Hand-over after the visit to the regional roads authority

The authority inspects bridges and embankments with two-person crews, and is tendering for an electric survey quadcopter of the 800 mm class with a steadied camera. Plan on 120 aircraft a year.

- **Weight and endurance:** 4.45 kg with camera and battery. It should hover for 27 minutes on one pack without payload, drawing about 550 W.
- **Payload:** 1 kg of instruments, in boxes up to 120 by 60 by 65 mm with a 1/4-20 camera thread (ISO 1222). Gusts under bridges call for thrust of at least 1.5 times the loaded weight.
- **Battery:** the authority already owns the packs: six cells, 21.6 V, 15 Ah, 155 by 71 by 71 mm, 1.42 kg. A crew must change one without tools and without touching the payload.
- **Transport:** it travels in cases. No packed piece may exceed 600 by 500 by 450 mm. The propellers stay fitted, and packing and unpacking take no tools.
- **Camera:** their approved module measures 44 by 34 by 32 mm. It must look from straight down to 25 degrees up, and 130 degrees to either side.
- **Ground:** verges and gravel. It must survive a 3 g landing with payload, nose first included.
- **Weather:** light rain.

The tender has two safety clauses. There must be a hand-operated cut-off for all four rotors that depends on no software. And crews change often, so nothing they fit in the field may go together in a way that makes a rotor turn the wrong way.

Spares will be ordered for years, so they want damaged sections exchanged in the field rather than aircraft sent back.

## Design

**What the weight does to the hover**

The pack holds 21.6 × 15 = 324 Wh. With a fifth kept in reserve, 259 Wh are usable, which is 28 minutes at 550 W. So the endurance target stands or falls with the weight.

The 800 mm diagonal puts the front rotor axes 562 mm apart. Propellers of 457 mm (18 inch) leave 105 mm between their discs, and a large disc needs the least power. At 4.45 kg each rotor carries 10.9 N. Momentum theory gives 57 W a rotor, and if 41 % of the battery's power reaches the air, the four draw 550 W. I drive the propellers directly with 5208-size motors of 340 rpm/V; a gearbox would add mass and wear for nothing.

The structural cases are 30 N at each rotor, and 3 g on the loaded aircraft.

**800 mm into a 600 mm case**

Folding arms come to mind first. With propellers fitted, the front arms folded aft and the rear ones forward span about 790 mm with the blades lengthwise, and some 650 mm in width with the blades across, so they lose. The arms therefore plug in and come off whole. With its blade turned lengthwise an arm is 526 mm long. The body on its legs measures 405 by 365 by 455 mm. A damaged arm is also exchanged in the field.

Each arm ends in a spigot, 18.94 mm in a 19 mm bore and 31 mm long. A union nut, M28 by 1, draws two flat faces together within 7.5 turns by hand, and a greased O-ring is there to keep it from backing off, which a vibration test must show. A 4 mm dowel in a slot stops the arm from twisting and lines it up before the contacts meet. Full thrust gives 30 N × 266 mm = 8 N m at the joint. Even if the faces carry nothing, that is 25 MPa where the spigot is bored to 16.1 mm.

The power and signal connector sits inside the spigot, so no lead crosses the joint. It has one coding for anticlockwise arms and another for clockwise ones. Two diagonally opposite arms can still change places, but they turn the same way; red and grey parts tell front from rear. The front motors stand on their mounts and the rear ones hang.

**Stiff arms, and a frame to match**

The arm tube is 25 by 1 mm aluminium 6061-T6, free for 154 mm between its sockets. Full thrust bends it to 30 × 229 / 435 mm³ = 16 MPa, so stiffness decides. On a rigid root its tip gives 97 N/mm, and with 0.32 kg at the end that is 88 Hz. Carbon tube would be about as stiff and save some 75 g over four arms. I take aluminium because it is sawn, drilled and anodised without dust control or sealed edges. Stainless bushes take the cross bolts' pull, so the tubes are not crushed.

Stiff tubes on soft plates would gain little. Two aluminium plates, 2 and 2.5 mm thick and 42 mm apart, clamp a milled 7075 fork at each root and carry its moment as a push and a pull. They are laser-cut, so weight-saving windows are easy: they leave a cross from fork to fork. The shelf, nose bracket and gimbal plate carry no arm or leg, and are routed from phenolic laminate.

The motor mounts are milled, with 1.2 mm walls round a drained pocket for the speed controller. The leads lie in a loose coil inside the tube, so the cover can be laid aside for service.

**Landing nose first**

At about 6.1 kg loaded, 3 g is 180 N, or 90 N a skid. The worst place is the front end of the front pad, 227 mm ahead of the strut. A load there gives the skid (16 by 0.6 mm), beside its joint with the strut, 90 × 215 / 108 mm³ = 180 MPa, and the strut (20 by 0.6 mm) about 21 N m / 172 mm³ = 123 MPa. Both are 7075-T6, which yields at about 460 MPa. A post above each leg socket ties it to the upper plate, so both plates share the leg's moment.

**A battery that leaves by the tail**

From below, the payload is in the way. From above, the opening would have to be longer than the pack's 155 mm and run along most of the roof. So the pack slides out aft on a tray, through a hatch with a quarter-turn latch. The power plug mates as the tray goes home. A sprung plunger drops into the deck by itself, and the shut hatch stands 1 mm behind the tray as a second stop. To change a pack, the crew opens the hatch, lifts the plunger and pulls a webbing loop.

A latching button in the tail holds the main switch on with no processor between. Released, or with its lead broken, it cuts all four drives.

**Payload and camera**

The payload hangs from a bought dovetail clamp under the middle. Its plate is screwed to the box on the bench, so the box is never turned under the aircraft. The largest box, lying fore and aft, clears the leg sockets and the video transmitter's heat sink by 8 mm or more.

The camera hangs under the nose on three direct-drive hollow-shaft motors, with the leads through the shafts. There is no slip ring, so each axis has end stops 5 degrees past its working range. The camera, about 0.1 kg, asks 5 mN m if it is 5 mm out of balance; the pitch motor is rated at 20. Four silicone balls of 0.6 N/mm under 0.28 kg give 15 Hz, a quarter of the rotors' speed in hover.

**Shells at 120 a year**

I spend one mould, on the canopy: two plates, no slides, 1 degree of draft on the walls and 0.6 on the bosses. The lower shell, the hatch, the tray and the gimbal's arms are sintered in PA12, which allows pockets and lugs without tooling. The two shells shrink differently, by up to 1 mm over the 324.5 mm between nose and tail screws. So the lower shell has 3.6 mm holes, and a slot at the nose.

**Assembly**

Forks, payload mount, leg sockets and power board go on the lower plate. The upper plate follows with its rails and flight board, then the belly, legs, battery, canopy and gimbal. Arms are built and wired aside and then plugged in, and the propellers go on last.

**Check against the brief**

- *Class:* met, 801 mm across the diagonal.
- *4.45 kg:* missed. The parts add up to about 5.1 kg; the aluminium frame and milled mounts are part of that. Carbon arm tubes would save only 75 of the 650 g too many, and the two plates and four mounts weigh only about 500 g in all. Will the authority accept 5.1 kg and 23 minutes, or must the whole airframe be designed again for less weight?
- *27 minutes at 550 W:* missed. At 5.1 kg the same working gives 675 W and 23 minutes, and about 18 minutes with payload.
- *Thrust of 1.5 times:* to be tested. The motors' peak of 0.7 N m should give about 28 N each, or 1.9 times the loaded weight.
- *Payload size and thread:* met, though above the largest box the payload socket has room only for a short or angled plug.
- *Pack change:* met, no tools and the payload stays on. A bare pack would first have to be wired and strapped on, so I supply a tray with plug, fuse and cell guard for every pack the authority uses, and the packs are fitted to them on the bench.
- *Cases:* met; the longest piece is 526 mm, and the body fits with its 455 mm of height along the 500 or 600 mm side.
- *Exchange in the field:* met for the arms, by hand, and for the legs, which come off at one pinch screw each, and the gimbal, at four screws and three plugs. Missed for the centre frame: its damage is work for a bench, and I have to ask the authority whether one of its own will do.
- *Camera:* the module fits, and the angles are met, 90 degrees down to 30 up and 150 to each side. How much of the legs shows in the picture is to be tested.
- *3 g landing:* tubes hold by calculation; the whole leg, clamp and plates need a drop test.
- *Verges and gravel:* the skids stand 340 mm apart and the camera stays 160 mm or more above the ground; slopes and loose stones are to be tried.
- *Light rain:* to be tested. The hatch has foam seals and a drip pan, and the boards are coated, but the belly has open vents.
- *Cut-off:* it needs no software, but safe reach is missed. With the rotors turning, a hand at the button is within 100 mm of both rear propellers' discs. Its circuit needs a second contact, opened by hand from a distance over a separate radio link without a processor; how to prevent a false trip in flight has to be worked out.
- *Wrong fitting:* met for the arms by the coding, and for the hand of the propellers by their holes. Propellers stay on their arms, but with the same holes everywhere a new one of either hand would fit every motor. So the holes are 12 mm apart on anticlockwise propellers and 15 mm on clockwise ones. On the wrong motor each screw is 1.5 mm out of line, and its hole leaves it only 0.1 mm. This takes a second motor in stock; the slotted plate over the hub serves both. Turned over, a propeller still fits and runs rear edge first. Only its marking guards against that: UP on one face and DOWN on the other, which holds for the hanging motors too. That misses the clause: hub and bell need a key that fits one way up only, mirrored on the hanging motors.

Weak spots to be mended:

- The frame's twisting mode, which I estimate at 60 Hz, lies close to the rotors' 59 Hz in hover. The propellers are bought balanced, but that doesn't part the two: webs between the plates must lift the mode well above the 65 Hz of a loaded hover, and the first aircraft needs a tap test.
- The arms have no fuses of their own, since a blown one would bring the aircraft down; the controllers limit the current instead. They can't limit a short ahead of them; whether the pack's 80 A fuse blows before an arm's leads burn has to be tested. If it doesn't, each arm needs a fuse after all, slow enough to outlast every peak its controller allows.

Still open:

- Release waits for the remote contact, the frame's webs and the propellers' keys, which the model below doesn't have, for the fuse test and for the other tests named above.
- The airframe waits for the authority's answers on weight and on a bench of its own for the centre frame.

design.py (build123d, millimetres) builds the pieces and their assembly, and ends with product, the parts list, where each made piece names the folder of its shop programs. Its other words: bodies: what moves as one, the first standing still; joins: how the copies of a body hold; joints: a tree, each at 0 in the pose drawn; stops: copies that meet at the end of a range; couples: gears, screws, belts and cables; cables: drawn only; order: each copy with the way it comes from, and how far; show: about six seconds of the product at work; in_place: wound, tied or threaded where it sits; carries: the load of its use; yearly: how many are made in a year; spec: the ratings, loads, sizes and flows of such a product; turn: leaves its place by turning; drives: what moves each axis; tools: tool points with their payload; balances: it walks, flies, swims or balances. Part 1 of 4:

FILE: design.py
"""Industrial survey quadcopter of the 800 mm class, with plug-in arms, a slide-in battery and a camera gimbal."""

import functools
import math

from build123d import *


# ---- Layout. Body pieces have z = 0 at the arms' height; arm pieces have x along the arm from its root.
ARM_Z = 340  # height of the arms above the floor
ROOT_X, ROOT_Y, ARM_ANGLE = 107, 74, 50
FRONT_REACH, REAR_REACH = 270, 277  # root to rotor axis
CLEAR = {2: 2.4, 2.5: 2.9, 3: 3.4, 4: 4.5}  # clearance drills
PITCH = {2: 0.4, 2.5: 0.45, 3: 0.5, 4: 0.7}
SINK = 2.24  # ISO 10642 head, in diameters
INSERT_D, INSERT_L = 4, 6  # M3 heat-set insert
PRESS_NUT_HOLE, WASHER_T, LARGE_WASHER = 4.2, 0.5, (3.2, 9, 0.8)  # M3

# ---- Shell
WALL, DRAFT, RIB_DRAFT = 1.7, 1, 0.6
DECK_HALF, DECK_FACE, DECK_NOSE, TAIL_X, TAIL_R = 82.5, -2, -125, 129, 30
DECK_TOP, DECK_R, BELLY, BELLY_R = 32, 12, -35, 8
SHOULDER_R = 9
CANOPY = [  # x, half width at the foot and at the shoulder, height, crown
    (-206, 7, 6, 5, 1), (-205, 13, 11, 11, 2), (-203, 20, 17, 19, 4), (-196, 31, 27, 34, 7), (-186, 40, 35, 47, 9),
    (-172, 48, 43, 62, 10), (-147, 56, 51, 82, 10), (-120, 62, 57, 97, 9), (-90, 67, 60, 107, 7), (-50, 70, 61, 113, 5),
    (-5, 71, 61, 114, 5), (40, 70, 61, 113, 4), (68, 68, 61, 112, 4), (85, 66, 61, 111, 4), (95, 65, 61, 106, 4),
    (103, 63, 60, 105, 4), (111, 61, 59, 100, 4), (118, 57, 55, 87, 4), (123, 50, 48, 69, 3), (126, 38, 36, 48, 2)]
KEEL = [  # the underside of the nose, as CANOPY
    (-206, 7, 6, 4, 1), (-205, 13, 12, 8, 1), (-203, 20, 18, 13, 1), (-196, 31, 29, 22, 1), (-186, 40, 37, 29, 1),
    (-172, 48, 45, 33, 1), (-147, 56, 53, 33, 1), (-120, 62, 59, 33, 1), (-90, 67, 64, 33, 1)]
SHELL_SCREWS = [(-200, 0), (-55, 78), (-55, -78), (55, 78), (55, -78), (124.5, 25), (124.5, -25)]
BOSS_D, CATCH_HALF, CATCH_Z = 8, 10, 11
PILLAR_D, PILLAR_BORE, PILLAR_FLOOR = 10, 6.5, 4
SHELL_HOLE, SHELL_SLOT, SHELL_SLOT_BORE = 3.6, 1.4, 7.5  # ISO 273 coarse; the nose screw's slot, centre to centre, and the width of its washer's pocket
LIP_X, LIP_LENGTH, LIP_T, LIP_RISE, PRINT_GAP = 32, 26, 1.5, 3, 0.3
VENT_X, VENT_PITCH, VENT_SIZE = 42, 6, (3, 44)
HATCH_X, HATCH_HALF, HATCH_CORNER, SILL_Z, SEAM = 68, 54, 8, 19, 0.8
HINGE_Z, KNUCKLE_R, KNUCKLE_HALF, HINGE_PIN_D = 112.5, 2, 4, 2
LEAF_TOP, LEAF_T = 108.5, 2.5
ROOF_SCREWS, HATCH_SCREWS = [(61, 9), (61, -9)], [(82, 4.5), (82, -4.5)]
ROOF_SINK_Z, HATCH_SINK_Z = 112, 111
LATCH_Z, LATCH_PAD_X, LATCH_SHAFT, LATCH_SQUARE = 34, 123, 10, 7
TAB_WIDTH, TAB_HEIGHT, TAB_DEPTH = 22, 13, 5.5
CAM_X, CAM_T, CAM_REACH, CAM_HALF, CAM_HUB = 122.3, 3.5, 21, 4, 17
CAM_STOP_R, CAM_STOP, FOAM, FOAM_FITTED = 10.25, (4.5, 5), (10.5, 16, 3), 2
HATCH_SEAL_T = 1.2  # squeezed by a third in the seam
PAN_X, PAN_HALF, PAN_Z, PAN_WALL, SPOUT_W, SPOUT_Y = (56, 89), 15, 102.8, 1.2, 9, -51  # under the hinge
PAN_SCREWS, PAN_SINK_Z, PAN_RAMP = [(60.5, 3.5), (60.5, -3.5)], PAN_Z + 0.1, (4, 2)
BUFFER_X, BUFFER_Y, BUFFER_W, BUFFER_Z = 120, 35, 8, (21, 27)  # on the hatch, behind the battery tray's horns

# ---- Centre frame
PLATE_T, LOWER_T, FRAME_LOW, FRAME_TOP = 2, 2.5, -25, 17
FRAME_UNDER = FRAME_LOW - LOWER_T
PLATE_NOSE, PLATE_NECK, PLATE_WAIST, PLATE_TAIL = (-170, 31), -122, (63, 66), 115
NOSE_WINDOW_X, NOSE_WINDOW, ROOT_WINDOW_L, WINDOW_R = -145, (42, 42), 15, 2.5
LOWER_FRONT_WINDOW = [(-9, 0), (-57, 38), (-57, -38)]
LOWER_REAR_WINDOW = [(9, 0), (56, 37), (69, 37), (69, 26), (93, 26), (93, -36), (71, -43), (71, -21), (36, -21)]
LOWER_SIDE_WINDOWS = [  # beside the payload mount, under the leg post, beside the video transmitter
    [(0, 9), (29, 33), (-29, 33)], [(-8, 38), (8, 38), (8, 61), (-8, 61)], [(-113, 12), (-97, 9), (-97, 29), (-80, 29), (-80, 36), (-98, 35), (-111, 46)]]
LOWER_BAY, UPPER_BAY = [(20, 43), (44, 43), (52, 50), (52, 61), (20, 61)], [(3, 8), (44, 40), (3, 40)]  # one in each quarter
UPPER_APEX, UPPER_REAR_WINDOW = 7, [(53, 36), (103, 36)]  # the right halves of the two large windows, from their apexes
UPPER_FRONT_WINDOW = [(-61, 42), (-61, 17), (-75, 17), (-75, 26), (-95, 26), (-95, 33), (-109, 40)]
RIM_WINDOWS, RIM_WINDOW_W = [(-29, -56, 46), (29, -56, 46), (43, 56, 18)], 12  # outside the rails: x, y, length
NOSE_POSTS = [(x, y) for x in (-164, -132) for y in (26, -26)]
MID_POSTS = [(x, y) for x in (-58, 58) for y in (58, -58)]
POST_D, POST_THREAD = 6, 10
BELLY_SCREWS = [(x, s * y) for x, y in ((-119, 25), (62, 47)) for s in (1, -1)]
PAYLOAD_SQUARE, PAYLOAD_T, PAYLOAD_LOBE, PAYLOAD_HUB, CLAMP_SCREWS = 30, 12, 4, 11, [(0, 6.5), (0, -6.5)]
DOVETAIL_W, DOVETAIL_LAND, DOVETAIL_DEPTH = 38, 0.8, 3  # Arca-Swiss type, flanks at 45 degrees
CLAMP_SIZE, JAW_X, JAW_TRAVEL, CLAMP_KNOB, CLAMP_RODS = (48, 36, 8), 14, 7.5, (13, 20), (4, 13)  # rods: diameter, place
CAMERA_PLATE, PLATE_POCKET, PLATE_POCKET_PITCH, PLATE_STOP_D, PLATE_DROP = (48, 9), (28, 10.5, 7.5), 26, 4, 12
TRIPOD_D, TRIPOD_PITCH, STUD_ENGAGED, TRIPOD_PIN = 6.35, 1.27, 4.5, (14, 4.5, 3.5)  # 1/4-20 UNC camera screw and the pin beside it, ISO 1222
STUD_HEAD, STUD_NECK = (12, 4), 4.7
BUTTON_Z, BUTTON_D, BUTTON_L, BUTTON_PLUG = -17, 12, 16, (6, 4, 5.5)
PAYLOAD_SOCKET_AT, PAYLOAD_SOCKET_L, PAYLOAD_PLUG_HOLE, BUZZER_AT, BUZZER_L, SOUND_HOLE = (60, -32), 14, 17, (-110, 0), 12, 8
ANTENNAS, ANTENNA_L, VIDEO_ANTENNA_L, GROMMET_AT = [(-72, 42), (76, 33), (-72, -42)], 95, 75, (-148, 0)  # telemetry, control, video
SMA_D, SMA_L, SMA_HOLE, WHIP_HOLE = 6.35, 8, 6.5, 11  # 1/4-36 bulkhead
LOOM_SLOTS, CABLE_SLOT = [(-78, 36), (-78, -36)], (26, 12)
LEAD_SLOT_AT, LEAD_SLOT, LEAD_SLOT_RIM = (-31, 58.5), (32, 16), 4  # the battery socket passes it with its leads on

# ---- Arm root
FORK_FACE, FORK_WALL, FORK_BACK, FORK_HALF, FORK_FLANGE = -10, -20, -34, 16, 4.5
FORK_SCREWS = [(x, y) for x in (-15, -30) for y in (12.5, -12.5)]
FORK_TAP, FORK_CORNER, FORK_GAP, FORK_GAP_U, FORK_WINDOW, FORK_WINDOW_Z = 7, 3, 16, -24, (17, 6.5), -17
KEY_U, KEY_D, KEY_L, KEY_PRESS, KEY_PLAY, KEY_SLOT_END, KEY_FLARE = -14, 4, 10, 0.02, 0.04, -7, (1.2, 0.7)  # the dowel that keys the arm
JOINT_U, THREAD_D, THREAD_PITCH, THREAD_END = 11, 28, 1, 17.5  # M28 x 1
BARREL_END, SHANK_D, SHANK_PLAY, NECK_D, FLANGE_U, FLANGE_D, BARREL_BORE, BARREL_KEY_HOLE = -22, 22, 0.04, 23.9, 4, 26.8, 19, 4.1
SPIGOT_TIP, SPIGOT_PLAY, SPIGOT_THROAT, ARM_PULL = -20, 0.06, 14, 45
PLUG_D, PLUG_MOUTH, PLUG_BACK, NOSE_D, NOSE_FLAT, NOSE_ENGAGED = 16, -11.5, 6.5, 13, 4.5, 7  # the arm's connector
RECEPTACLE_FLANGE, RECEPTACLE_BACK, RECEPTACLE_SCREWS = (-24.3, -22.3), -32, [(12.5, -7), (-12.5, -7)]
CONTACTS = {"red": (1.9, -3.9), "black": (-1.9, -3.9), "white": (0, 3.9)}  # plus, minus and the signal pair
SEAL_U, SEAL_W, SEAL_BORE, SEAL_CORD, SEAL_SQUEEZE = 0.5, 2, 23.5, 1.5, 0.12
SEAL_D = NECK_D + 2 * SEAL_CORD * (1 - SEAL_SQUEEZE)
SLEEVE_START, SLEEVE_STEP, SLEEVE_END, SLEEVE_D, SLEEVE_NOSE = -2.5, 16, 17, 32, 30
SLEEVE_COLLAR, SLEEVE_BORE, SLEEVE_THREAD = 24, THREAD_D - THREAD_PITCH, 9.5
SLEEVE_TRAVEL = SLEEVE_START - FORK_FACE
SOCKET_D, SOCKET_END, RING_PLAY = 28, 48, 0.04
RING_START, RING_END, RING_D, RING_FLATS, ROOT_BOLT_U = 18, 24, 31, 30, 21
BUSH_D, BUSH_BORE, BUSH_HOLE, BUSH_LEAD = 4, 3.2, 4.2, 0.2  # round each bolt that crosses a tube
TUBE_D, TUBE_WALL, TUBE_START, TUBE_END, BOND = 25, 1, 15, 230, 0.1

# ---- Motor mount
MOUNT_START, MOUNT_NECK, MOUNT_FLATS, MOUNT_BOLT_U, MOUNT_SCREW_U, SPOT_D = 202, 226, 27, 208, (214, 223), 8
MOUNT_SIDE = [(228, 14), (234, 20), (251, 27.5)]
EAR_U, EAR_V, EAR_R, MOUNT_TIP = 310.5, 16.5, 6.5, 312
MOUNT_FLOOR, MOUNT_WALL, MOUNT_THROAT, POCKET_START, POCKET_R, EDGE_BREAK = 2, 1.2, 21, 232, 4.5, 0.8
COVER_SCREWS = [(x, s * y) for x, y in ((242, 18.5), (312, 17.5)) for s in (1, -1)]
COVER_START, COVER_T, COVER_TAP = 229, 2, 7
COVER_BOSS = 3  # from a cover screw to the pocket
CAP_D, CAP_TOP_D, CAP_H, CAP_WALL, CAP_RECESS = 43, 33, 11, 1.8, 0.5
LAMP_D, LAMP_PAD_V, LAMP_PADS, LAMP_LEAD_V, BOARD_T = 28, 6, 2.6, 16.5, 1.6
ESC_U, ESC_SIZE = 278, (52, 25, 9)
ESC_SOCKET_U, ESC_SOCKET_Z, BULLET_V, BULLET, BULLET_PIN, SIGNAL_PLUG = 262, 11.8, 5.5, (5, 9), (3.5, 6.5), (6, 4, 3)  # small enough to pass the crush bushes
LANE, COIL_U, COIL_R, COIL_TURNS = 4.4, (45, 185), 8, 3  # the leads' way past the bushes, and their slack in the tube
DRAIN_U, DRAIN_D, PHASE_D, PHASE_V = 258, 2.5, 2.4, (-3, 0, 3)

# ---- Motor of the 5208 size and propeller
MOTOR_D, MOTOR_H, MOTOR_PCD, MOTOR_BASE, MOTOR_LEAD_R, SHAFT_D, PILOT_D = 59, 26, 25, 6, 24, 5, 4
STATOR_D, STATOR_Z, STATOR_H, SLOTS, POLES, SPOKES = 52, 9, 8, 24, 28, 6
MOTOR_BEARINGS = (1.5, 14)  # 695 ZZ
PROP_R, HUB_D, HUB_T, PROP_HOLES, PROP_PITCH = 228.5, 22, 7, {1: 12, -1: 15}, 155  # the holes' spacing for each hand, so that neither fits the other's motors
BLADE = [  # radius, the two edges in plan, thickness
    (9, 6, -6, 6), (20, 9, -9, 6), (33, 10, -12, 5), (46, 11, -19, 4.5), (60, 12, -23, 4), (80, 12, -23, 3.5), (110, 12, -21, 3),
    (140, 11, -18, 2.6), (170, 9, -16, 2.2), (195, 7, -14, 1.8), (210, 5, -13, 1.5), (220, 1, -12, 1.2), (225, -3, -12, 1), (PROP_R, -9, -12, 0.6)]
PROP_PLATE_D, PROP_PLATE_L, PROP_PLATE_END, PROP_PLATE_T = 22, 35, 5.5, 2.5

# ---- Legs
SKID_Y, SKID_D, SKID_FRONT, SKID_REAR, PLUG_T = 170, 16, -230, 175, 2
PAD_D, PAD_L, PAD_SET_BACK = 25, 80, 3
STRUT_D, LEG_SPLAY = 20, 22
LEG_WALL, PLUG_GRIP = 0.6, 0.3  # of struts and skids, and how far a skid's rubber plug is squeezed
PLUG_R = SKID_D / 2 - LEG_WALL + PLUG_GRIP
LEG_DROP = ARM_Z + FRAME_UNDER - PAD_D / 2
LEG_Y, LEG_LENGTH = SKID_Y - LEG_DROP * math.tan(math.radians(LEG_SPLAY)), LEG_DROP / math.cos(math.radians(LEG_SPLAY))
LEG_HEAD, LEG_SOCKET_D, LEG_SOCKET_L, LEG_SEAT, LEG_THROAT = (34, 26, 12), 25, 46, 14, 16
LEG_SCREWS = [(x, y) for x in (13, -13) for y in (8, -8)]
LEG_EAR, LEG_EAR_W, LEG_PINCH, LEG_SLIT, LEG_SLIT_L = 20, 11, (-16, -39), 2.5, 22
LEG_RELIEF = 16  # depth of the saw cut across the slit's end, which frees the clamp's two jaws
LEG_POST_FOOT, LEG_POST_WEB, LEG_POST_EDGE, LEG_POST_SCREWS = (34, 28, 4), (6, 17), 65, [(0, 53.5), (0, 61)]
TEE_D, TEE_BARREL, TEE_L, TEE_SEAT, TEE_BOLT, TEE_FLATS = 24, 21, 42, 11, 19, 23
ROOT_BUSH, MOUNT_BUSH, TEE_BUSH = SOCKET_D - 0.4, MOUNT_FLATS - 0.1, TEE_FLATS - 0.1

# ---- Battery bay
DECK_Z = FRAME_TOP + PLATE_T
PACK, PACK_X, PACK_R, PACK_Z = (155, 71, 71), 22, 8, 25.5
TRAY_Z, TRAY_T, TRAY_HALF, TRAY_INSIDE, TRAY_RIM, HORN, HORN_GAP = 22.5, 2, 41, 36.8, 34.5, (4, 8), 1
STRAP_X, STRAP_W, STRAP_T, STRAP_LAP, STRAP_ROOM, WEBBING_T = (-20, 76), 20, 2, 41, 2.5, 1
RAIL_X, RAIL_L, RAIL_Y, RAIL_W, RAIL_H, RAIL_HOLES, RAIL_SCREW_Y = 18, 148, 39, 9.5, 9, (-57, -19, 19, 57), 45
MOUTH_L, MOUTH_FLARE, MOUTH_RIM, NOSE_L, NOSE_TAPER, NOSE_BEVEL = 14, 3, 0.8, 12, 3.5, 1
XT90, XT90_Y, XT90_Z, MATE_X, XT90_SOCKET_L, XT90_PLUG_L, XT90_NOSE, XT90_FLANGE = (10, 21), 45, 48.5, 46, 22, 16, 10, (2, 6, 25)
MATE_GAP, FLOAT, SHROUD_X, SHROUD_WALL, FUNNEL = 0.7, 0.5, 33.5, 2.3, (3, 1)
SOCKET_BACK = MATE_X - MATE_GAP - XT90_SOCKET_L
HOLDER_T, HOLDER_FOOT, HOLDER_SCREWS, KEEPER_Z = 9, (8, 51, 57), [(13, 54), (28, 54)], 15.5
LOCK_AT, LOCK_FOOT, LOCK_D, LOCK_INSERT, LOCK_THREAD, LOCK_PIN, LOCK_HOLE, LOCK_LIFT, LOCK_BEVEL = (109, -24), DECK_Z + 1.5, 6, 7, 12, 4, 6, 4, 3.6
PLUNGER_THREAD, PLUNGER_HEAD, LOCK_NUT = 16, 6, (10, 3)  # the thin nut, ISO 4035, locks the plunger with its bevel toward the nose
LOOP_BAR, LOOP_TOP = (105, 110, 24.5, 32.5), 79
FUSE, FUSE_X, FUSE_Z, GUARD, GUARD_Z = (42, 13, 10), 25, 78, (20, 50, 4), 60
XT30, XT30_L, XT30_Y, CHARGE_Z = (10.2, 5.2), 12, -16, 72

# ---- Boards and radios
POWER_BOARD, POWER_HOLES, POWER_LIFT = (76, 90), [(x, y) for x in (32, -32) for y in (38, -38)], 10
POWER_Z = FRAME_LOW + POWER_LIFT
XT60, XT60_X, XT60_Y, XT60_PINS, XT60_PIN_HOLE, XT60_BODY, XT60_NOSE, XT60_L = (16, 8), 24, 15, 7.2, 2.7, 8, 7, 15
BATTERY_PADS, BATTERY_PAD_HOLE, OUTLET_Y = [(-4, 38), (12, 38)], 4.4, 28.5
FLIGHT_X, FLIGHT_BOARD, FLIGHT_SQUARE, FLIGHT_LIFT, BOARD_HOLE = -92, 56, 45, 10, 3.2
BOARD_BALL = (8, 0.5, BOARD_HOLE, 5.5)  # across, wall, neck, rim
FLIGHT_HOLES = [(x * FLIGHT_SQUARE / 2, y * FLIGHT_SQUARE / 2) for x in (1, -1) for y in (1, -1)]
MOTOR_PLUG_X, SUPPLY_PLUG_X, RADIO_PLUG_X, RECEIVER_PLUG_X, GUARD_PLUG_X, NOSE_PLUG_Y, BUZZER_PLUG = (7.5, 15), -3, -1.5, -11, -13.5, 12, (-13, -12)
SHELF_POSTS, SHELF_LIFT, GNSS = NOSE_POSTS[2:], 35, (40, 40, 12)
RADIO_AT, RADIO, RECEIVER_AT, RECEIVER = (97, 15), (30, 24, 11), (97, -15), (30, 20, 8)
VIDEO_AT, VIDEO, VIDEO_HOLES = (-77, 0), (30, 40, 9), [(x, y) for x in (10, -10) for y in (10, -10)]  # M2 on the usual 20 mm square
COOLER, COOLER_HOLES = (34, 56, 3), [(x, y) for x in (11, -11) for y in (24.5, -24.5)]
FINS, FIN_PITCH, FIN_H, FIN_ROOT, FIN_TIP = 7, 6.5, 18, 1.5, 1.1

# ---- Gimbal
BRACKET_X, BRACKET_EAR, BRACKET_EAR_R, BRACKET_WAIST = -148, (44, 60), 7.5, (17, 44)
BRACKET_DROP, KEY_HOLE = 12, 7.5
BRACKET_Z = FRAME_UNDER - BRACKET_DROP - PLATE_T
GIMBAL_BALL, DAMPER_H, DAMPER_RIM = (14, 1, 7, 10), 15, 1.5  # across, wall, neck, rim
DROP_PIN_D, DROP_PIN_HEAD, DROP = 3, (9, 1), 3
GIMBAL_Z = BRACKET_Z - DAMPER_H - PLATE_T
YAW_X, ROLL_X, PITCH_X, CAMERA_Z, GIMBAL_T = -172, -127, -190, GIMBAL_Z - 73, 5
BIG_MOTOR, SMALL_MOTOR, GIMBAL_PCD, GIMBAL_BORE = (35, 6, 10), (28, 4, 4), 18, 6  # diameter, case, output
YAW_RANGE, ROLL_RANGE, PITCH_RANGE, STOP_PAST = (-150, 150), (-40, 40), (-90, 30), 5  # the controller's ranges, and how far past them the end stops lie
STOP_ARC, STOP_T, STOP_GAP, STOP_OVERLAP = 24, 4, 1.5, 4  # a stop lug's angle, thickness, gap to its motor and overlap with its mate
YAW_STOP_R, YAW_STOP_D, YAW_STOP_L = 22, 5.5, 10  # a post under the gimbal plate, behind the yaw motor
CAMERA, CAMERA_Y, CAMERA_R, CAMERA_BEVEL, CAMERA_WALL, LID_T = (65, 44), (-31, 20), 8, 2.5, 2, 3
MODULE, WINDOW_D, LID_SCREWS = (44, 34, 32), 28, [(x, z) for x in (26.5, -26.5) for z in (16, -16)]
MODULE_SCREWS, CONTROLLER_X = [(14, 0), (-6, 0)], -130
CARD_AT, CARD_PORT = (4, 10), (16, 7)  # microSD

LOW, HIGH = (Align.CENTER, Align.CENTER, Align.MIN), (Align.CENTER, Align.CENTER, Align.MAX)
COS, SIN = math.cos(math.radians(ARM_ANGLE)), math.sin(math.radians(ARM_ANGLE))
CORNERS = [(-1, 1), (-1, -1), (1, -1), (1, 1)]  # front right, front left, rear left, rear right
ROOTS = [Location((sx * ROOT_X, sy * ROOT_Y, 0), (0, 0, math.degrees(math.atan2(sy * SIN, sx * COS)))) for sx, sy in CORNERS]
BRACKET_EARS = [(sx * BRACKET_EAR[0], sy * BRACKET_EAR[1]) for sx, sy in CORNERS]
PAYLOAD_HOLES = [(sx * PAYLOAD_SQUARE / 2, sy * PAYLOAD_SQUARE / 2) for sx, sy in CORNERS]


# ---------------------------------------------------------------- sketches and bodies that several pieces share
def circle_of(d, count=4, start=45):
    return [(d / 2 * math.cos(a := math.radians(start + k * 360 / count)), d / 2 * math.sin(a)) for k in range(count)]


def on_root(u, v):
    """A point of the rear right arm in the body's plan."""
    return ROOT_X + u * COS - v * SIN, ROOT_Y + u * SIN + v * COS


def outline(points, plane=Plane.XY):
    """A closed sketch through points (x, y) or (x, y, corner radius)."""
    with BuildSketch() as sketch:
        with BuildLine():
            Polyline([p[:2] for p in points], close=True)
        make_face()
        for x, y, radius in (p for p in points if len(p) > 2):
            fillet(sketch.vertices().sort_by_distance((x, y, 0))[0], radius)
    face = sketch.face()
    return plane * (face if face.normal_at().Z > 0 else -face)


def both_sides(half):
    return [*half, *[(p[0], -p[1], *p[2:]) for p in reversed(half)]]


def tangent(point, centre, radius, side):
    """Where a line from the point touches the circle."""
    dx, dy = point[0] - centre[0], point[1] - centre[1]
    a = math.atan2(dy, dx) + side * math.acos(radius / math.hypot(dx, dy))
    return centre[0] + radius * math.cos(a), centre[1] + radius * math.sin(a)


def even(rows, count):
    """Rows at even steps, on curves that pass through the given ones and never overshoot them."""
    steps = [math.hypot(b[0] - a[0], max(abs(v - u) for u, v in zip(a[1:], b[1:]))) for a, b in zip(rows, rows[1:])]
    rates = [[(v - u) / h for u, v in zip(a, b)] for a, b, h in zip(rows, rows[1:], steps)]
    slopes = [rates[0], *([2 * p * q / (p + q) if p * q > 0 else 0 for p, q in zip(a, b)] for a, b in zip(rates, rates[1:])), rates[-1]]
    out = []
    for i in range(count):
        s, k = i * sum(steps) / (count - 1), 0
        while k < len(steps) - 1 and s > steps[k]:
            s, k = s - steps[k], k + 1
        t, h = s / steps[k], steps[k]
        out.append([(1 + 2 * t) * (1 - t) ** 2 * a + t * (1 - t) ** 2 * h * p + t * t * (3 - 2 * t) * b + t * t * (t - 1) * h * q
                    for a, b, p, q in zip(rows[k], rows[k + 1], slopes[k], slopes[k + 1])])
    return out


def hull_section(x, foot, shoulder, height, crown, side, wall):
    """Leaning sides, round shoulders and a crowned top; it runs on past the parting, where the shell is cut off."""
    corner, past = Vector(0, shoulder, height - crown), 3 + wall
    base = Vector(0, foot + (foot - shoulder) * past / (corner.Z + past), -past)
    radius = 1 / math.hypot(1 / (SHOULDER_R - wall / 2), 1 / (0.6 * corner.Z))
    share = radius / shoulder
    apex = Vector(0, 0, (2 * height - (1 - share) * corner.Z) / (1 + share))
    low, high = corner + (base - corner).normalized() * radius, corner + (apex - corner) * share
    lean = math.tan(math.radians(DRAFT)) * max(x / CANOPY[0][0], 0)  # draft on the nose's tip
    right, left = (lambda p: Vector(x + lean * p.Z, p.Y, side * p.Z)), (lambda p: Vector(x + lean * p.Z, -p.Y, side * p.Z))
    return Wire([Edge.make_line(right(base), right(low)), Edge.make_bezier(right(low), right(corner), right(high)),
                 Edge.make_bezier(right(high), right(apex), left(high)), Edge.make_bezier(left(high), left(corner), left(low)),
                 Edge.make_line(left(low), left(base)), Edge.make_line(left(base), right(base))])


@functools.cache
def hull(side, wall=0):
    """The canopy (side 1) or the keel (side -1); with a wall, the room inside it."""
    rows, count = (CANOPY, 56) if side > 0 else (KEEL, 22)
    if wall:
        fine, first, last = even(rows, 3000), rows[0][0] + wall, rows[-1][0] - wall
        inset = lambda x, k: min(r[k] - math.sqrt(max(wall ** 2 - (r[0] - x) ** 2, 0)) for r in fine if abs(r[0] - x) <= wall + 1e-6)
        stations = [(r[0] + wall * (k < 4) - wall * (k > len(rows) - 3), r[4]) for k, r in enumerate(rows)]
        rows = [(x, *(inset(x, k) for k in (1, 2, 3)), crown) for x, crown in stations if first <= x <= last]
    return Solid.make_loft([hull_section(*row, side, wall) for row in even(rows, count)])


@functools.cache
def deck(side, wall=0):
    """The eight-sided deck (side 1) or tub (side -1), whose corner faces are square to the arms."""
    px, py = on_root(DECK_FACE - wall, 0)
    face_x, face_y = (lambda y: px - (y - py) * SIN / COS), (lambda x: py - (x - px) * COS / SIN)
    half, nose, tail = DECK_HALF - wall, DECK_NOSE + wall, TAIL_X - wall
    plan = both_sides([(nose, face_y(-nose)), (-face_x(half), half), (face_x(half), half), (tail, face_y(tail), TAIL_R - wall)])
    top, radius = (DECK_TOP, DECK_R) if side > 0 else (-BELLY, BELLY_R)
    with BuildPart() as body:
        extrude(outline(plan, Plane.XY.offset(-side * (6 + wall))), amount=top + 6, dir=(0, 0, side))
        if side > 0:
            draft(body.faces().sort_by(Axis.Z)[1:-1], Plane.XY, DRAFT)
        fillet(body.faces().sort_by(Axis.Z)[-1 if side > 0 else 0].edges(), radius - wall)
    return body.part


def shell_room(side, inside):
    """The room in a half shell, less the bosses that stand in it."""
    with BuildPart() as room:
        add([deck(side, WALL), hull(side, WALL)])
        add(inside, mode=Mode.SUBTRACT)
    return room.part


def arm_openings():
    return [root * Pos(FORK_FACE, 0, 0) * Rot(0, 90, 0) * Solid.make_cylinder(SLEEVE_D / 2 + SEAM, -2 * FORK_FACE) for root in ROOTS]


def skin(side, room):
    """A half shell, open at the parting and round the arm roots."""
    with BuildPart() as shell:
        add([deck(side), hull(side)])
        add(room, mode=Mode.SUBTRACT)
        split(bisect_by=Plane.XY, keep=Keep.TOP if side > 0 else Keep.BOTTOM)
        add(arm_openings(), mode=Mode.SUBTRACT)
    return shell.part


def drafted(plan, top, bottom, angle=RIB_DRAFT):
    """A prism that has the plan at its top and narrows downward by the angle."""
    prism = Solid.extrude(Pos(0, 0, bottom) * plan, (0, 0, top - bottom))
    return prism.draft(prism.faces().sort_by(Axis.Z)[1:-1], Plane.XY.offset(top), -angle)


@functools.cache
def upper_room():
    with BuildPart() as inside:
        for x, y in SHELL_SCREWS:  # bosses for the inserts, each joined to its wall
            top, outward = SILL_Z if x > HATCH_X else DECK_TOP + 4, math.copysign(90, y) if abs(y) > HATCH_HALF else 180 * (x < 0)
            boss = outline(both_sides([(-BOSS_D / 2, BOSS_D / 2, BOSS_D / 2 - 0.5), (BOSS_D, BOSS_D / 2)]))
            add(Pos(x, y, 0) * Rot(0, 0, outward) * drafted(boss, top, -1))
        with Locations((HATCH_X + 3, 0, LEAF_TOP)):
            Box(32, 28, 10, align=LOW)
        add(drafted(outline(both_sides([(CAM_X + 0.1, CATCH_HALF), (TAIL_X, CATCH_HALF)])), SILL_Z, CATCH_Z))  # the latch's catch, cored from below
        pocket = outline(both_sides([(CAM_X + 1.7, CATCH_HALF - 1.6), (TAIL_X - 1, CATCH_HALF - 1.6)]))
        add(drafted(pocket, SILL_Z - WALL, CATCH_Z - 1, -RIB_DRAFT), mode=Mode.SUBTRACT)
    return shell_room(1, inside.part.solids())


@functools.cache
def upper_skin():
    return skin(1, upper_room())


def hatch_window(grow):
    return drafted(outline(both_sides([(HATCH_X - grow, HATCH_HALF + grow, HATCH_CORNER + grow), (TAIL_X + 10, HATCH_HALF + grow)])), HINGE_Z + 4, SILL_Z)


def hinge_notch():
    plan = outline(both_sides([(HATCH_X - KNUCKLE_R - 0.6, 2 * KNUCKLE_HALF + 0.6), (HATCH_X + KNUCKLE_R + 0.6, 2 * KNUCKLE_HALF + 0.6)]))
    return drafted(plan, HINGE_Z + 4, LEAF_TOP - 5)


def roof_openings():
    return [hatch_window(SEAM / 2), hinge_notch(), *[Pos(x, y, ROOF_SINK_Z) * sunk_hole(2) for x, y in ROOF_SCREWS]]


def insert_holes():
    """A straight seat for each insert, and above it the boss cored out up to the roof."""
    r, seat, holes = INSERT_D / 2, INSERT_L + 0.5, []
    for x, y in SHELL_SCREWS:
        top = SILL_Z - WALL if x > HATCH_X else DECK_TOP
        pin = Pos(x, y, 0) * make_round((0, -1), (r, -1), (r, seat), (r - 0.1, seat + 0.5), (r - 0.55, top), (0, top))
        holes.append(pin & (hull(1, WALL) if x < DECK_NOSE else deck(1, WALL)))
    return holes


def sunk_hole(d, depth=10):
    """What a countersunk screw needs, below its head's face at z = 0."""
    head, hole = SINK * d / 2, CLEAR[d] / 2
    return Solid.revolve(outline([(0, 2), (head, 2), (head, 0), (hole, hole - head), (hole, -depth), (0, -depth)], Plane.XZ), 360, Axis.Z)


def tapped_hole(d, thread, deeper=1.5):
    """A blind tapped hole below z = 0, with the tap drill's run-out and point."""
    core, end = (d - PITCH[d]) / 2, -thread - deeper
    point = core / math.tan(math.radians(70))
    return Solid.revolve(outline([(0, 0), (d / 2, 0), (d / 2, -thread), (core, -thread), (core, end), (0, end - point)], Plane.XZ), 360, Axis.Z)


def facing(point, up):
    return Location(Plane(origin=point, z_dir=up))


UP, DOWN = (0, 0, 1), (0, 0, -1)


# ---------------------------------------------------------------- shell
def make_upper_shell():
    with BuildPart() as shell:
        add(upper_skin())
        add(roof_openings(), mode=Mode.SUBTRACT)
        add(insert_holes(), mode=Mode.SUBTRACT)
    return shell.part


def make_hatch():
    beside = CAM_HALF + CAM_STOP[1] / 2 + 0.05
    with BuildPart() as hatch:
        add(upper_skin())
        add(hatch_window(-SEAM / 2), mode=Mode.INTERSECT)
        add(hinge_notch(), mode=Mode.SUBTRACT)
        with BuildSketch(Plane.YZ.offset(LATCH_PAD_X)):
            with Locations((0, LATCH_Z - 1)):
                RectangleRounded(TAB_WIDTH + 4, 25, 3)
        extrude(amount=TAIL_X - LATCH_PAD_X)
        with BuildSketch(Plane.YZ.offset(LATCH_PAD_X)):  # the cam's two stops
            with Locations((-beside, LATCH_Z - CAM_STOP_R)):
                Rectangle(*CAM_STOP, rotation=90)
            with Locations((CAM_STOP_R, LATCH_Z + beside)):
                Rectangle(*CAM_STOP)
        extrude(amount=-CAM_T)
        for side in (1, -1):  # the buffers, which keep the battery tray home
            buffer = [(BUFFER_X, BUFFER_Z[0]), (TAIL_X - 1.2, BUFFER_Z[0]), (TAIL_X - 3.4, BUFFER_Z[1]), (BUFFER_X, BUFFER_Z[1])]
            extrude(outline(buffer, Plane.XZ.offset(side * BUFFER_Y)), amount=BUFFER_W / 2, both=True)
        with Locations(facing((TAIL_X, 0, LATCH_Z), (1, 0, 0))):
            CounterSinkHole(LATCH_SHAFT / 2 + PRINT_GAP, LATCH_SHAFT / 2 + 0.6, 12, 90)
        with Locations(facing((CAM_X, 0, LATCH_Z), (1, 0, 0))):  # the friction washer's seat
            Cylinder(FOAM[1] / 2 + 0.5, FOAM_FITTED, align=LOW, mode=Mode.SUBTRACT)
        with Locations(*[(x, y, HATCH_SINK_Z) for x, y in HATCH_SCREWS]):
            add(sunk_hole(2), mode=Mode.SUBTRACT)
    return hatch.part


def make_hatch_seal(side):
    """A sponge strip on the rim of the opening, from the hinge to the sill."""
    with BuildPart() as seal:
        add(upper_skin())
        add(hatch_window(SEAM / 2), mode=Mode.INTERSECT)
        add([hatch_window(SEAM / 2 - HATCH_SEAL_T), hinge_notch()], mode=Mode.SUBTRACT)
        split(bisect_by=Plane.XZ, keep=Keep.BOTTOM if side > 0 else Keep.TOP)
    return seal.part


def make_hinge_pan():
    """Leads the rain that gets past the knuckles to the left of the pack and its rail, from where it leaves by the belly's vents."""
    (front, rear), top = PAN_X, LEAF_LOW - PRINT_GAP
    plan = lambda t, spout: [(front + t, PAN_HALF - t), (rear - t, PAN_HALF - t), (rear - t, t - PAN_HALF), (front + SPOUT_W - t, t - PAN_HALF), (front + SPOUT_W - t, spout), (front + t, spout)]
    floor = lambda t: outline([(front, PAN_Z + t), (rear - PAN_RAMP[0], PAN_Z + t), (rear, PAN_Z + t + PAN_RAMP[1]), (rear, LEAF_TOP), (front, LEAF_TOP)], Plane.XZ)  # ramped toward the hatch
    with BuildPart() as trough:
        extrude(outline(plan(PAN_WALL, SPOUT_Y - 1), Plane.XY.offset(PAN_Z)), amount=LEAF_TOP - PAN_Z)
        extrude(floor(PAN_WALL), amount=PACK[1], both=True, mode=Mode.INTERSECT)
    with BuildPart() as pan:
        extrude(outline(plan(0, SPOUT_Y), Plane.XY.offset(PAN_Z)), amount=top - PAN_Z)
        extrude(floor(0), amount=PACK[1], both=True, mode=Mode.INTERSECT)
        add(trough.part, mode=Mode.SUBTRACT)
        with Locations((front, 0, PAN_Z)):  # the pad that is screwed under the roof leaf
            Box(SPOUT_W - 1, PAN_HALF, LEAF_LOW - PAN_Z, align=(Align.MIN, Align.CENTER, Align.MIN))
        with Locations(*[facing((x, y, PAN_SINK_Z), DOWN) for x, y in PAN_SCREWS]):
            add(sunk_hole(2), mode=Mode.SUBTRACT)
    return pan.part


def make_lower_shell():
    seat, (nose, *others) = FRAME_UNDER, SHELL_SCREWS
    with BuildPart() as inside:
        with BuildSketch(Plane.XY.offset(BELLY)):
            with Locations(*others):
                Circle(PILLAR_D / 2 + 0.5)
            with Locations(nose):
                SlotCenterToCenter(SHELL_SLOT, PILLAR_D + 1)
        extrude(amount=50)
        with Locations(*[(x, y, BELLY) for x, y in BELLY_SCREWS]):
            Cylinder(PILLAR_D / 2, seat - BELLY, align=LOW)
    with BuildPart() as shell:
        add(skin(-1, shell_room(-1, inside.part.solids())))
        for way, inner, along in (*[(way, DECK_HALF, s * LIP_X) for way in (90, -90) for s in (1, -1)], (0, TAIL_X, 0)):  # lips that line up the upper shell
            face = inner - WALL - PRINT_GAP
            lip = [(face - LIP_T, LIP_RISE), (face - 0.6, LIP_RISE), (face, LIP_RISE - 0.6), (face, -PRINT_GAP), (face + 1, -PRINT_GAP), (face + 1, -6), (face - LIP_T, -4)]
            extrude(outline(lip, Plane.XZ.rotated((0, 0, way)).offset(along)), amount=LIP_LENGTH / 2, both=True)
        with Locations(facing((TAIL_X, 0, BUTTON_Z), (1, 0, 0))):
            Hole(BUTTON_D / 2 + 0.2, WALL + 1)
        with BuildSketch(Plane.XY.offset(-PILLAR_FLOOR)):
            with Locations(*others):
                Circle(PILLAR_BORE / 2)
            with Locations(nose):
                SlotCenterToCenter(SHELL_SLOT, SHELL_SLOT_BORE)
        extrude(amount=-40, mode=Mode.SUBTRACT)
        with BuildSketch(Plane.XY.offset(BRACKET_Z)):
            with Locations(*others):
                Circle(SHELL_HOLE / 2)
            with Locations(nose):  # the two shells shrink differently along their length
                SlotCenterToCenter(SHELL_SLOT, SHELL_HOLE)
            with Locations(*BELLY_SCREWS):
                Circle(CLEAR[3] / 2)
        extrude(amount=50, mode=Mode.SUBTRACT)
        with BuildSketch(Plane.XY.offset(BRACKET_Z)):
            with PolarLocations(LEG_Y, 2, start_angle=90):  # the shell comes off over the leg sockets
                with Locations((1.5, 0)):
                    RectangleRounded(LEG_HEAD[1] + 9, LEG_HEAD[0] + 2, 3)
                with Locations((LEG_SOCKET_L * math.sin(math.radians(LEG_SPLAY)) - 1, 0)):
                    Circle(LEG_SOCKET_D / 2 + 1)
            RectangleRounded(PAYLOAD_SQUARE + 10, PAYLOAD_SQUARE + 10, 5)
            with Locations((VENT_X, 0), (-VENT_X, 0)), GridLocations(VENT_PITCH, 0, 5, 1):
                SlotOverall(VENT_SIZE[1], VENT_SIZE[0], rotation=90)
            with Locations(PAYLOAD_SOCKET_AT):
                Circle(PAYLOAD_PLUG_HOLE / 2)
            with Locations(BUZZER_AT):
                Circle(SOUND_HOLE / 2)
            with Locations(VIDEO_AT):  # the heat sink's fins stand out here
                RectangleRounded(COOLER[0] + 2, FINS * FIN_PITCH - 1, 1.5)
            with Locations(*NOSE_POSTS):  # the gimbal's spacers pass free
                Circle(KEY_HOLE / 2)
            with Locations(*ANTENNAS):  # and over the antennas
                Circle(WHIP_HOLE / 2)
            with Locations(GROMMET_AT):
                Circle(5)
        extrude(amount=seat - BRACKET_Z, mode=Mode.SUBTRACT)
    return shell.part


LEAF_LOW = LEAF_TOP - LEAF_T
ROOF_LEAF = both_sides([(HATCH_X - 11, 13, 2), (HATCH_X - KNUCKLE_R - 2, 13, 2), (HATCH_X - KNUCKLE_R - 2, 2 * KNUCKLE_HALF, 1.6),
                        (HATCH_X + KNUCKLE_R, 2 * KNUCKLE_HALF), (HATCH_X + KNUCKLE_R, KNUCKLE_HALF + 0.1), (HATCH_X - KNUCKLE_R - 2, KNUCKLE_HALF + 0.1, 1.6)])
HATCH_LEAF = both_sides([(HATCH_X - KNUCKLE_R, KNUCKLE_HALF), (HATCH_X + KNUCKLE_R + 4, KNUCKLE_HALF, 1.6), (HATCH_X + KNUCKLE_R + 4, 8, 1.6), (HATCH_X + 18, 8, 2)])


def hinge_leaf(plan, screws, bore):
    with BuildPart() as leaf:
        extrude(outline(plan, Plane.XY.offset(LEAF_LOW)), amount=HINGE_Z + KNUCKLE_R - LEAF_LOW)
        with BuildSketch(Plane.XZ):
            with Locations((HATCH_X, LEAF_LOW)):
                Rectangle(40, LEAF_T, align=(Align.CENTER, Align.MIN))
                Rectangle(2 * KNUCKLE_R, HINGE_Z - LEAF_LOW, align=(Align.CENTER, Align.MIN))
            with Locations((HATCH_X, HINGE_Z)):
                Circle(KNUCKLE_R)
                Circle(bore / 2, mode=Mode.SUBTRACT)
        extrude(amount=20, both=True, mode=Mode.INTERSECT)
        with Locations(*[(x, y, LEAF_TOP) for x, y in screws]):
            Hole(1)
    return leaf.part


def make_roof_leaf():
    return hinge_leaf(ROOF_LEAF, ROOF_SCREWS + PAN_SCREWS, HINGE_PIN_D)


def make_hatch_leaf():
    return hinge_leaf(HATCH_LEAF, HATCH_SCREWS, HINGE_PIN_D + 0.05)

def make_latch_knob():
    """The tail tab; z = 0 is the face that bears on the hatch."""
    reach = TAIL_X - CAM_X
    with BuildPart() as knob:
        with BuildSketch():
            RectangleRounded(TAB_HEIGHT, TAB_WIDTH, 3)
        extrude(amount=TAB_DEPTH)
        fillet(knob.faces().sort_by(Axis.Z)[-1].edges(), 1.5)
        Cylinder(LATCH_SHAFT / 2, reach, align=HIGH)
        with Locations((0, 0, -reach)):
            Box(LATCH_SQUARE, LATCH_SQUARE, CAM_T - 0.2, align=HIGH)
        with Locations((0, 0, 0.2 - reach - CAM_T)):
            Cylinder(1.15, 10, align=LOW, mode=Mode.SUBTRACT)
    return knob.part


def make_latch_cam():
    with BuildPart() as cam:
        with BuildSketch():
            Circle(CAM_HUB / 2)
            SlotCenterPoint((CAM_REACH / 2 - CAM_HALF / 2, 0), (0, 0), 2 * CAM_HALF)
            Rectangle(LATCH_SQUARE + PRINT_GAP, LATCH_SQUARE + PRINT_GAP, mode=Mode.SUBTRACT)
        extrude(amount=-CAM_T)
        for side in (1, -1):  # lead-in to the sill
            extrude(outline([(side * 2.5, 0), (side * 5, 0), (side * 5, -1.2)], Plane.YZ.offset(12)), amount=CAM_REACH, mode=Mode.SUBTRACT)
    return cam.part


# ---------------------------------------------------------------- centre frame
def plate_plan():
    """What the two plates share: the outline, a window in the nose and one between each fork's fingers."""
    (ax, ay), (bx, by) = on_root(FORK_FACE, -FORK_HALF - 1), on_root(FORK_FACE, FORK_HALF + 1)
    with BuildSketch() as plan:
        add(outline(both_sides([(*PLATE_NOSE, 5), (PLATE_NECK, PLATE_NOSE[1], 6), (-ax, ay, 4), (-bx, by, 3), (-PLATE_WAIST[0], PLATE_WAIST[1], 8), (*PLATE_WAIST, 8), (bx, by, 3), (PLATE_TAIL, ay - 1, 3)])))
        with Locations((NOSE_WINDOW_X, 0)):
            RectangleRounded(*NOSE_WINDOW, WINDOW_R, mode=Mode.SUBTRACT)
        with Locations(*ROOTS), Locations((FORK_BACK + ROOT_WINDOW_L / 2, 0)):
            RectangleRounded(ROOT_WINDOW_L, FORK_GAP, WINDOW_R, mode=Mode.SUBTRACT)
    return plan.sketch


def plate_windows(windows, sides=((1, 1),)):
    """Windows with round corners, each repeated on the given sides of the plate's two axes."""
    return [outline([(sx * x, sy * y, WINDOW_R) for x, y in corners]) for corners in windows for sx, sy in sides]


FORK_HOLES = [(sx * x, sy * y) for sx, sy in CORNERS for x, y in (on_root(*p) for p in FORK_SCREWS)]
LEG_HOLES = [(x, s * LEG_Y + y) for s in (1, -1) for x, y in LEG_SCREWS]
RAIL_HOLES_AT = [(RAIL_X + x, s * RAIL_SCREW_Y) for x in RAIL_HOLES for s in (1, -1)]
LEG_POST_HOLES = [(x, s * y) for s in (1, -1) for x, y in LEG_POST_SCREWS]
FLIGHT_AT = [(FLIGHT_X + x, y) for x, y in FLIGHT_HOLES]
LOWER_HOLES = FORK_HOLES + NOSE_POSTS + MID_POSTS + LEG_HOLES + PAYLOAD_HOLES + POWER_HOLES
UPPER_HOLES = FORK_HOLES + NOSE_POSTS + MID_POSTS + RAIL_HOLES_AT + HOLDER_SCREWS + LEG_POST_HOLES


def make_lower_plate():
    """Its windows leave a cross from fork to fork, which carries the payload mount, and a truss along each side for the legs."""
    with BuildPart() as plate:
        with BuildSketch():
            add(plate_plan())
            add(plate_windows([LOWER_FRONT_WINDOW, LOWER_REAR_WINDOW]), mode=Mode.SUBTRACT)
            add(plate_windows(LOWER_SIDE_WINDOWS, ((1, 1), (1, -1))), mode=Mode.SUBTRACT)
            add(plate_windows([LOWER_BAY], CORNERS), mode=Mode.SUBTRACT)
            with Locations(*LOWER_HOLES):
                Circle(CLEAR[3] / 2, mode=Mode.SUBTRACT)
            with Locations(*BELLY_SCREWS):
                Circle(PRESS_NUT_HOLE / 2, mode=Mode.SUBTRACT)
            with Locations((PLATE_TAIL, 0)):  # the button passes here as the belly goes on
                RectangleRounded(BUTTON_D, BUTTON_D + 4, 4, mode=Mode.SUBTRACT)
            with Locations(PAYLOAD_SOCKET_AT, BUZZER_AT):
                Circle(BUTTON_D / 2 + 0.2, mode=Mode.SUBTRACT)
            with Locations(*ANTENNAS):
                Circle(SMA_HOLE / 2, mode=Mode.SUBTRACT)
            with Locations(VIDEO_AT):  # the video transmitter stands in this window, on its heat sink
                RectangleRounded(VIDEO[0] + 1, VIDEO[1] + 1, 2.5, mode=Mode.SUBTRACT)
                with Locations(*COOLER_HOLES):
                    Circle(CLEAR[2] / 2, mode=Mode.SUBTRACT)
        extrude(amount=LOWER_T)
    return plate.part


def make_upper_plate():
    """Its windows leave a cross from fork to fork, a bar between the leg posts and a rib under each rail."""
    with BuildPart() as plate:
        with BuildSketch():
            add(plate_plan())
            add(plate_windows([[(-UPPER_APEX, 0), *both_sides(UPPER_FRONT_WINDOW)], [(UPPER_APEX, 0), *both_sides(UPPER_REAR_WINDOW)]]), mode=Mode.SUBTRACT)
            add(plate_windows([UPPER_BAY], CORNERS), mode=Mode.SUBTRACT)
            for x, y, length in RIM_WINDOWS:
                with Locations((x, y)):
                    RectangleRounded(length, RIM_WINDOW_W, WINDOW_R, mode=Mode.SUBTRACT)
            with Locations(*UPPER_HOLES):
                Circle(CLEAR[3] / 2, mode=Mode.SUBTRACT)
            with Locations(*FLIGHT_AT):
                Circle(BOARD_HOLE / 2, mode=Mode.SUBTRACT)
            with Locations(LOCK_AT):
                Circle(LOCK_HOLE / 2, mode=Mode.SUBTRACT)
            with Locations(*LOOM_SLOTS):
                SlotOverall(*CABLE_SLOT, mode=Mode.SUBTRACT)
            with Locations(LEAD_SLOT_AT):
                SlotOverall(*[size + 2 * LEAD_SLOT_RIM for size in LEAD_SLOT])
                SlotOverall(*LEAD_SLOT, mode=Mode.SUBTRACT)
        extrude(amount=PLATE_T)
    return plate.part


def make_standoff():
    length = FRAME_TOP - FRAME_LOW
    with BuildPart() as post:
        Cylinder(POST_D / 2, length, align=LOW)
        chamfer(post.edges().filter_by(GeomType.CIRCLE), 0.3)
        with Locations(facing((0, 0, length), UP), facing((0, 0, 0), DOWN)):
            add(tapped_hole(3, POST_THREAD), mode=Mode.SUBTRACT)
    return post.part


def payload_plan():
    with BuildSketch() as plan:
        Circle(PAYLOAD_HUB)
        for turn in (45, -45):
            SlotCenterToCenter(PAYLOAD_SQUARE * math.sqrt(2), 2 * PAYLOAD_LOBE, rotation=turn)
        fillet([v for v in plan.vertices() if math.hypot(v.X, v.Y) < PAYLOAD_HUB + 1 and min(abs(v.X), abs(v.Y)) > 1], 3.2)
    return plan.sketch


def make_payload_mount():
    with BuildPart() as mount:
        extrude(payload_plan(), amount=PAYLOAD_T)
        with Locations(*CLAMP_SCREWS):
            Hole(2)
        with Locations(*PAYLOAD_HOLES):
            Hole(1.5)
    return mount.part


def cooler_section():
    """Seen along the fins, which hang from the base and taper to their tips."""
    half, base = COOLER[1] / 2, -COOLER[2]
    fin = lambda y: [(y - FIN_ROOT / 2, base, 1), (y - FIN_TIP / 2, base - FIN_H, 0.5), (y + FIN_TIP / 2, base - FIN_H, 0.5), (y + FIN_ROOT / 2, base, 1)]
    return [(half, 0, 0.5), (-half, 0, 0.5), (-half, base, 0.5), *[p for k in range(FINS) for p in fin((k - (FINS - 1) / 2) * FIN_PITCH)], (half, base, 0.5)]


def make_heat_sink():
    """Under the video transmitter, with its fins fore and aft in the open air: 4 W warm it by about 15 K in flight and 35 K in still air."""
    with BuildPart() as sink:
        extrude(outline(cooler_section(), Plane.YZ), amount=COOLER[0] / 2, both=True)
        with Locations(*VIDEO_HOLES, *COOLER_HOLES):
            Hole(1)
    return sink.part


def make_shelf():
    with BuildPart() as shelf:
        with BuildSketch():
            RectangleRounded(GNSS[0], GNSS[1], 6)
            SlotCenterToCenter(2 * SHELF_POSTS[0][1], 12, rotation=90)
            fillet([v for v in vertices() if abs(abs(v.Y) - GNSS[1] / 2) < 0.01 and abs(v.X) < 7], 4)
            with Locations(*[(0, y) for _, y in SHELF_POSTS]):
                Circle(CLEAR[3] / 2, mode=Mode.SUBTRACT)
            Circle(9, mode=Mode.SUBTRACT)
        extrude(amount=PLATE_T)
    return shelf.part


# ---------------------------------------------------------------- plug-in arm joint
def make_root_fork():
    """A wall that carries the barrel and the arm's receptacle, with two fingers along each plate."""
    top, low, beyond = FRAME_TOP - FORK_FLANGE, FRAME_LOW + FORK_FLANGE, FORK_BACK - 1
    with BuildPart() as fork:
        with Locations((FORK_BACK, 0, FRAME_LOW)):
            Box(FORK_FACE - FORK_BACK, 2 * FORK_HALF, FRAME_TOP - FRAME_LOW, align=(Align.MIN, Align.CENTER, Align.MIN))
        extrude(outline([(beyond, low), (FORK_WALL, low, FORK_CORNER), (FORK_WALL, top, FORK_CORNER), (beyond, top)], Plane.XZ), amount=FORK_HALF, both=True, mode=Mode.SUBTRACT)
        extrude(outline(both_sides([(beyond, FORK_GAP / 2), (FORK_GAP_U, FORK_GAP / 2, FORK_CORNER)])), amount=-FRAME_LOW, both=True, mode=Mode.SUBTRACT)
        with BuildSketch(Plane.YZ.offset(FORK_FACE)), Locations((0, FORK_WINDOW_Z)):
            SlotOverall(*FORK_WINDOW)
        extrude(amount=FORK_BACK - FORK_FACE, mode=Mode.SUBTRACT)
        with Locations(facing((FORK_FACE, 0, 0), (1, 0, 0))):
            CounterSinkHole(SHANK_D / 2, SHANK_D / 2 + 0.3, 30, 90)
        with Locations(*[facing((FORK_FACE, v, z), (1, 0, 0)) for v, z in RECEPTACLE_SCREWS]):
            Hole(1.5, FORK_FACE - FORK_WALL)
        with Locations((KEY_U, 0, FRAME_TOP)):
            Hole((KEY_D - KEY_PRESS) / 2, KEY_L)
        for z, way in ((FRAME_TOP, UP), (FRAME_LOW, DOWN)):
            with Locations(*[facing((x, y, z), way) for x, y in FORK_SCREWS]):
                add(tapped_hole(3, FORK_TAP), mode=Mode.SUBTRACT)
    return fork.part


SHANK_R, BARREL_R = (SHANK_D - SHANK_PLAY) / 2, BARREL_BORE / 2
BARREL_OUTSIDE = [(BARREL_END, SHANK_R - 0.5), (BARREL_END + 0.5, SHANK_R), (FORK_FACE, SHANK_R), (FORK_FACE, NECK_D / 2 - 0.2), (FORK_FACE + 0.6, NECK_D / 2), (FLANGE_U, NECK_D / 2),
                  (FLANGE_U, FLANGE_D / 2), (JOINT_U - 0.3, FLANGE_D / 2), (JOINT_U, FLANGE_D / 2 - 0.3)]
BARREL_INSIDE = [(JOINT_U, BARREL_R + 0.8), (JOINT_U - 0.8, BARREL_R), (BARREL_END + 0.3, BARREL_R), (BARREL_END, BARREL_R + 0.3)]


def make_root_barrel():
    """Bonded and pinned in the fork; it guides the arm's spigot, and carries the sleeve behind its flange."""
    with BuildPart() as barrel:
        revolve(outline([*BARREL_OUTSIDE, *BARREL_INSIDE]), Axis.X)
        with Locations((KEY_U, 0, 0)):
            Cylinder(BARREL_KEY_HOLE / 2, SHANK_D, align=LOW, mode=Mode.SUBTRACT)
    return barrel.part


SLEEVE_OUTSIDE = [(SLEEVE_START, SLEEVE_D / 2 - 1.4), (SLEEVE_START + 1.4, SLEEVE_D / 2), (SLEEVE_STEP - 0.5, SLEEVE_D / 2), (SLEEVE_STEP + 0.5, SLEEVE_NOSE / 2), (SLEEVE_END, SLEEVE_NOSE / 2)]
SLEEVE_INSIDE = [(SLEEVE_END, THREAD_D / 2), (SLEEVE_THREAD, THREAD_D / 2), (SLEEVE_THREAD, SLEEVE_BORE / 2), (FLANGE_U, SLEEVE_BORE / 2), (FLANGE_U, SLEEVE_COLLAR / 2), (SLEEVE_START, SLEEVE_COLLAR / 2)]


def make_lock_sleeve():
    """A knurled union nut: its collar bears behind the barrel's flange, and its thread draws the socket's flat end on to the barrel's."""
    with BuildPart() as sleeve:
        revolve(outline([*SLEEVE_OUTSIDE, *SLEEVE_INSIDE]), Axis.X)
        with Locations(facing((SEAL_U, 0, 0), (1, 0, 0))):  # the groove for a greased O-ring, which keeps it from backing off
            Cylinder(SEAL_D / 2, SEAL_W, mode=Mode.SUBTRACT)
    return sleeve.part


SPIGOT_R, SOCKET_R, TUBE_SEAT, PLUG_SEAT = (BARREL_BORE - SPIGOT_PLAY) / 2, (SOCKET_D - RING_PLAY) / 2, (TUBE_D + BOND) / 2, (PLUG_D + BOND) / 2
SOCKET_OUTSIDE = [(SPIGOT_TIP, SPIGOT_R - 0.5), (SPIGOT_TIP + 1, SPIGOT_R), (JOINT_U, SPIGOT_R), (JOINT_U, SOCKET_R - 0.7), (JOINT_U + 0.7, SOCKET_R),  # threaded for the sleeve, then the ring's seat
                  (SOCKET_END - 0.4, SOCKET_R), (SOCKET_END, SOCKET_R - 0.4)]
TUBE_POCKET = [(SOCKET_END, TUBE_SEAT + 0.4), (SOCKET_END - 0.4, TUBE_SEAT), (TUBE_START, TUBE_SEAT), (TUBE_START, SPIGOT_THROAT / 2 + 1), (TUBE_START - 1, SPIGOT_THROAT / 2)]
PLUG_POCKET = [(SPIGOT_TIP, PLUG_SEAT + 0.3), (SPIGOT_TIP + 0.3, PLUG_SEAT), (PLUG_BACK, PLUG_SEAT), (PLUG_BACK, SPIGOT_THROAT / 2)]
KEY_SLOT_R = (KEY_D + KEY_PLAY) / 2
KEY_SLOT = [(SPIGOT_TIP - KEY_FLARE[0], KEY_SLOT_R + 2 * KEY_FLARE[1]), (SPIGOT_TIP + KEY_FLARE[0], KEY_SLOT_R), (KEY_SLOT_END, KEY_SLOT_R)]  # one flank


def make_arm_socket():
    """Its spigot slides into the barrel; the slot in it finds the root's dowel before the contacts meet, and keeps the arm from twisting."""
    with BuildPart() as socket:
        revolve(outline([*SOCKET_OUTSIDE, *TUBE_POCKET, *PLUG_POCKET[::-1]]), Axis.X)
        with BuildSketch():
            add(outline(both_sides(KEY_SLOT)))
            with Locations((KEY_SLOT_END, 0)):
                Circle(KEY_SLOT_R)
        extrude(amount=SOCKET_R, mode=Mode.SUBTRACT)
        with Locations(facing((ROOT_BOLT_U, 0, 0), (0, 1, 0))):
            Hole(BUSH_HOLE / 2)
    return socket.part


def ring_plan():
    with BuildSketch() as plan:
        Circle(RING_D / 2)
        Rectangle(RING_FLATS, 2 * RING_D, mode=Mode.INTERSECT)
    return plan.sketch


def make_saddle_ring():
    """Seats the cross bolt's head and nut."""
    width = RING_END - RING_START
    with BuildPart() as ring:
        extrude(ring_plan(), amount=width)
        with Locations((0, 0, width)):
            CounterSinkHole(SOCKET_D / 2, SOCKET_D / 2 + 0.3, width, 90)
        with Locations(facing((0, 0, ROOT_BOLT_U - RING_START), (1, 0, 0))):
            Hole(CLEAR[3] / 2)
    return ring.part


def crush_bush(length):
    """Takes a cross bolt's pull, so that the tube is not squeezed."""
    with BuildPart() as bush:
        Cylinder(BUSH_D / 2, length)
        chamfer(bush.edges().filter_by(GeomType.CIRCLE), BUSH_LEAD)
        Hole(BUSH_BORE / 2)
    return bush.part


def make_root_bush():
    return crush_bush(ROOT_BUSH)


def make_mount_bush():
    return crush_bush(MOUNT_BUSH)


def make_tee_bush():
    return crush_bush(TEE_BUSH)


# ---------------------------------------------------------------- arm and motor mount
def tube(d, start, end, wall=TUBE_WALL):
    with BuildPart() as piece:
        with BuildSketch(Plane.YZ.offset(start)):
            Circle(d / 2)
            Circle(d / 2 - wall, mode=Mode.SUBTRACT)
        extrude(amount=end - start)
    return piece.part


def make_arm_tube():
    with BuildPart() as arm:
        add(tube(TUBE_D, TUBE_START, TUBE_END))
        with Locations(*[facing((u, 0, 0), (0, 1, 0)) for u in (ROOT_BOLT_U, MOUNT_BOLT_U)], *[(u, 0, 0) for u in MOUNT_SCREW_U]):
            Hole(BUSH_HOLE / 2)
    return arm.part
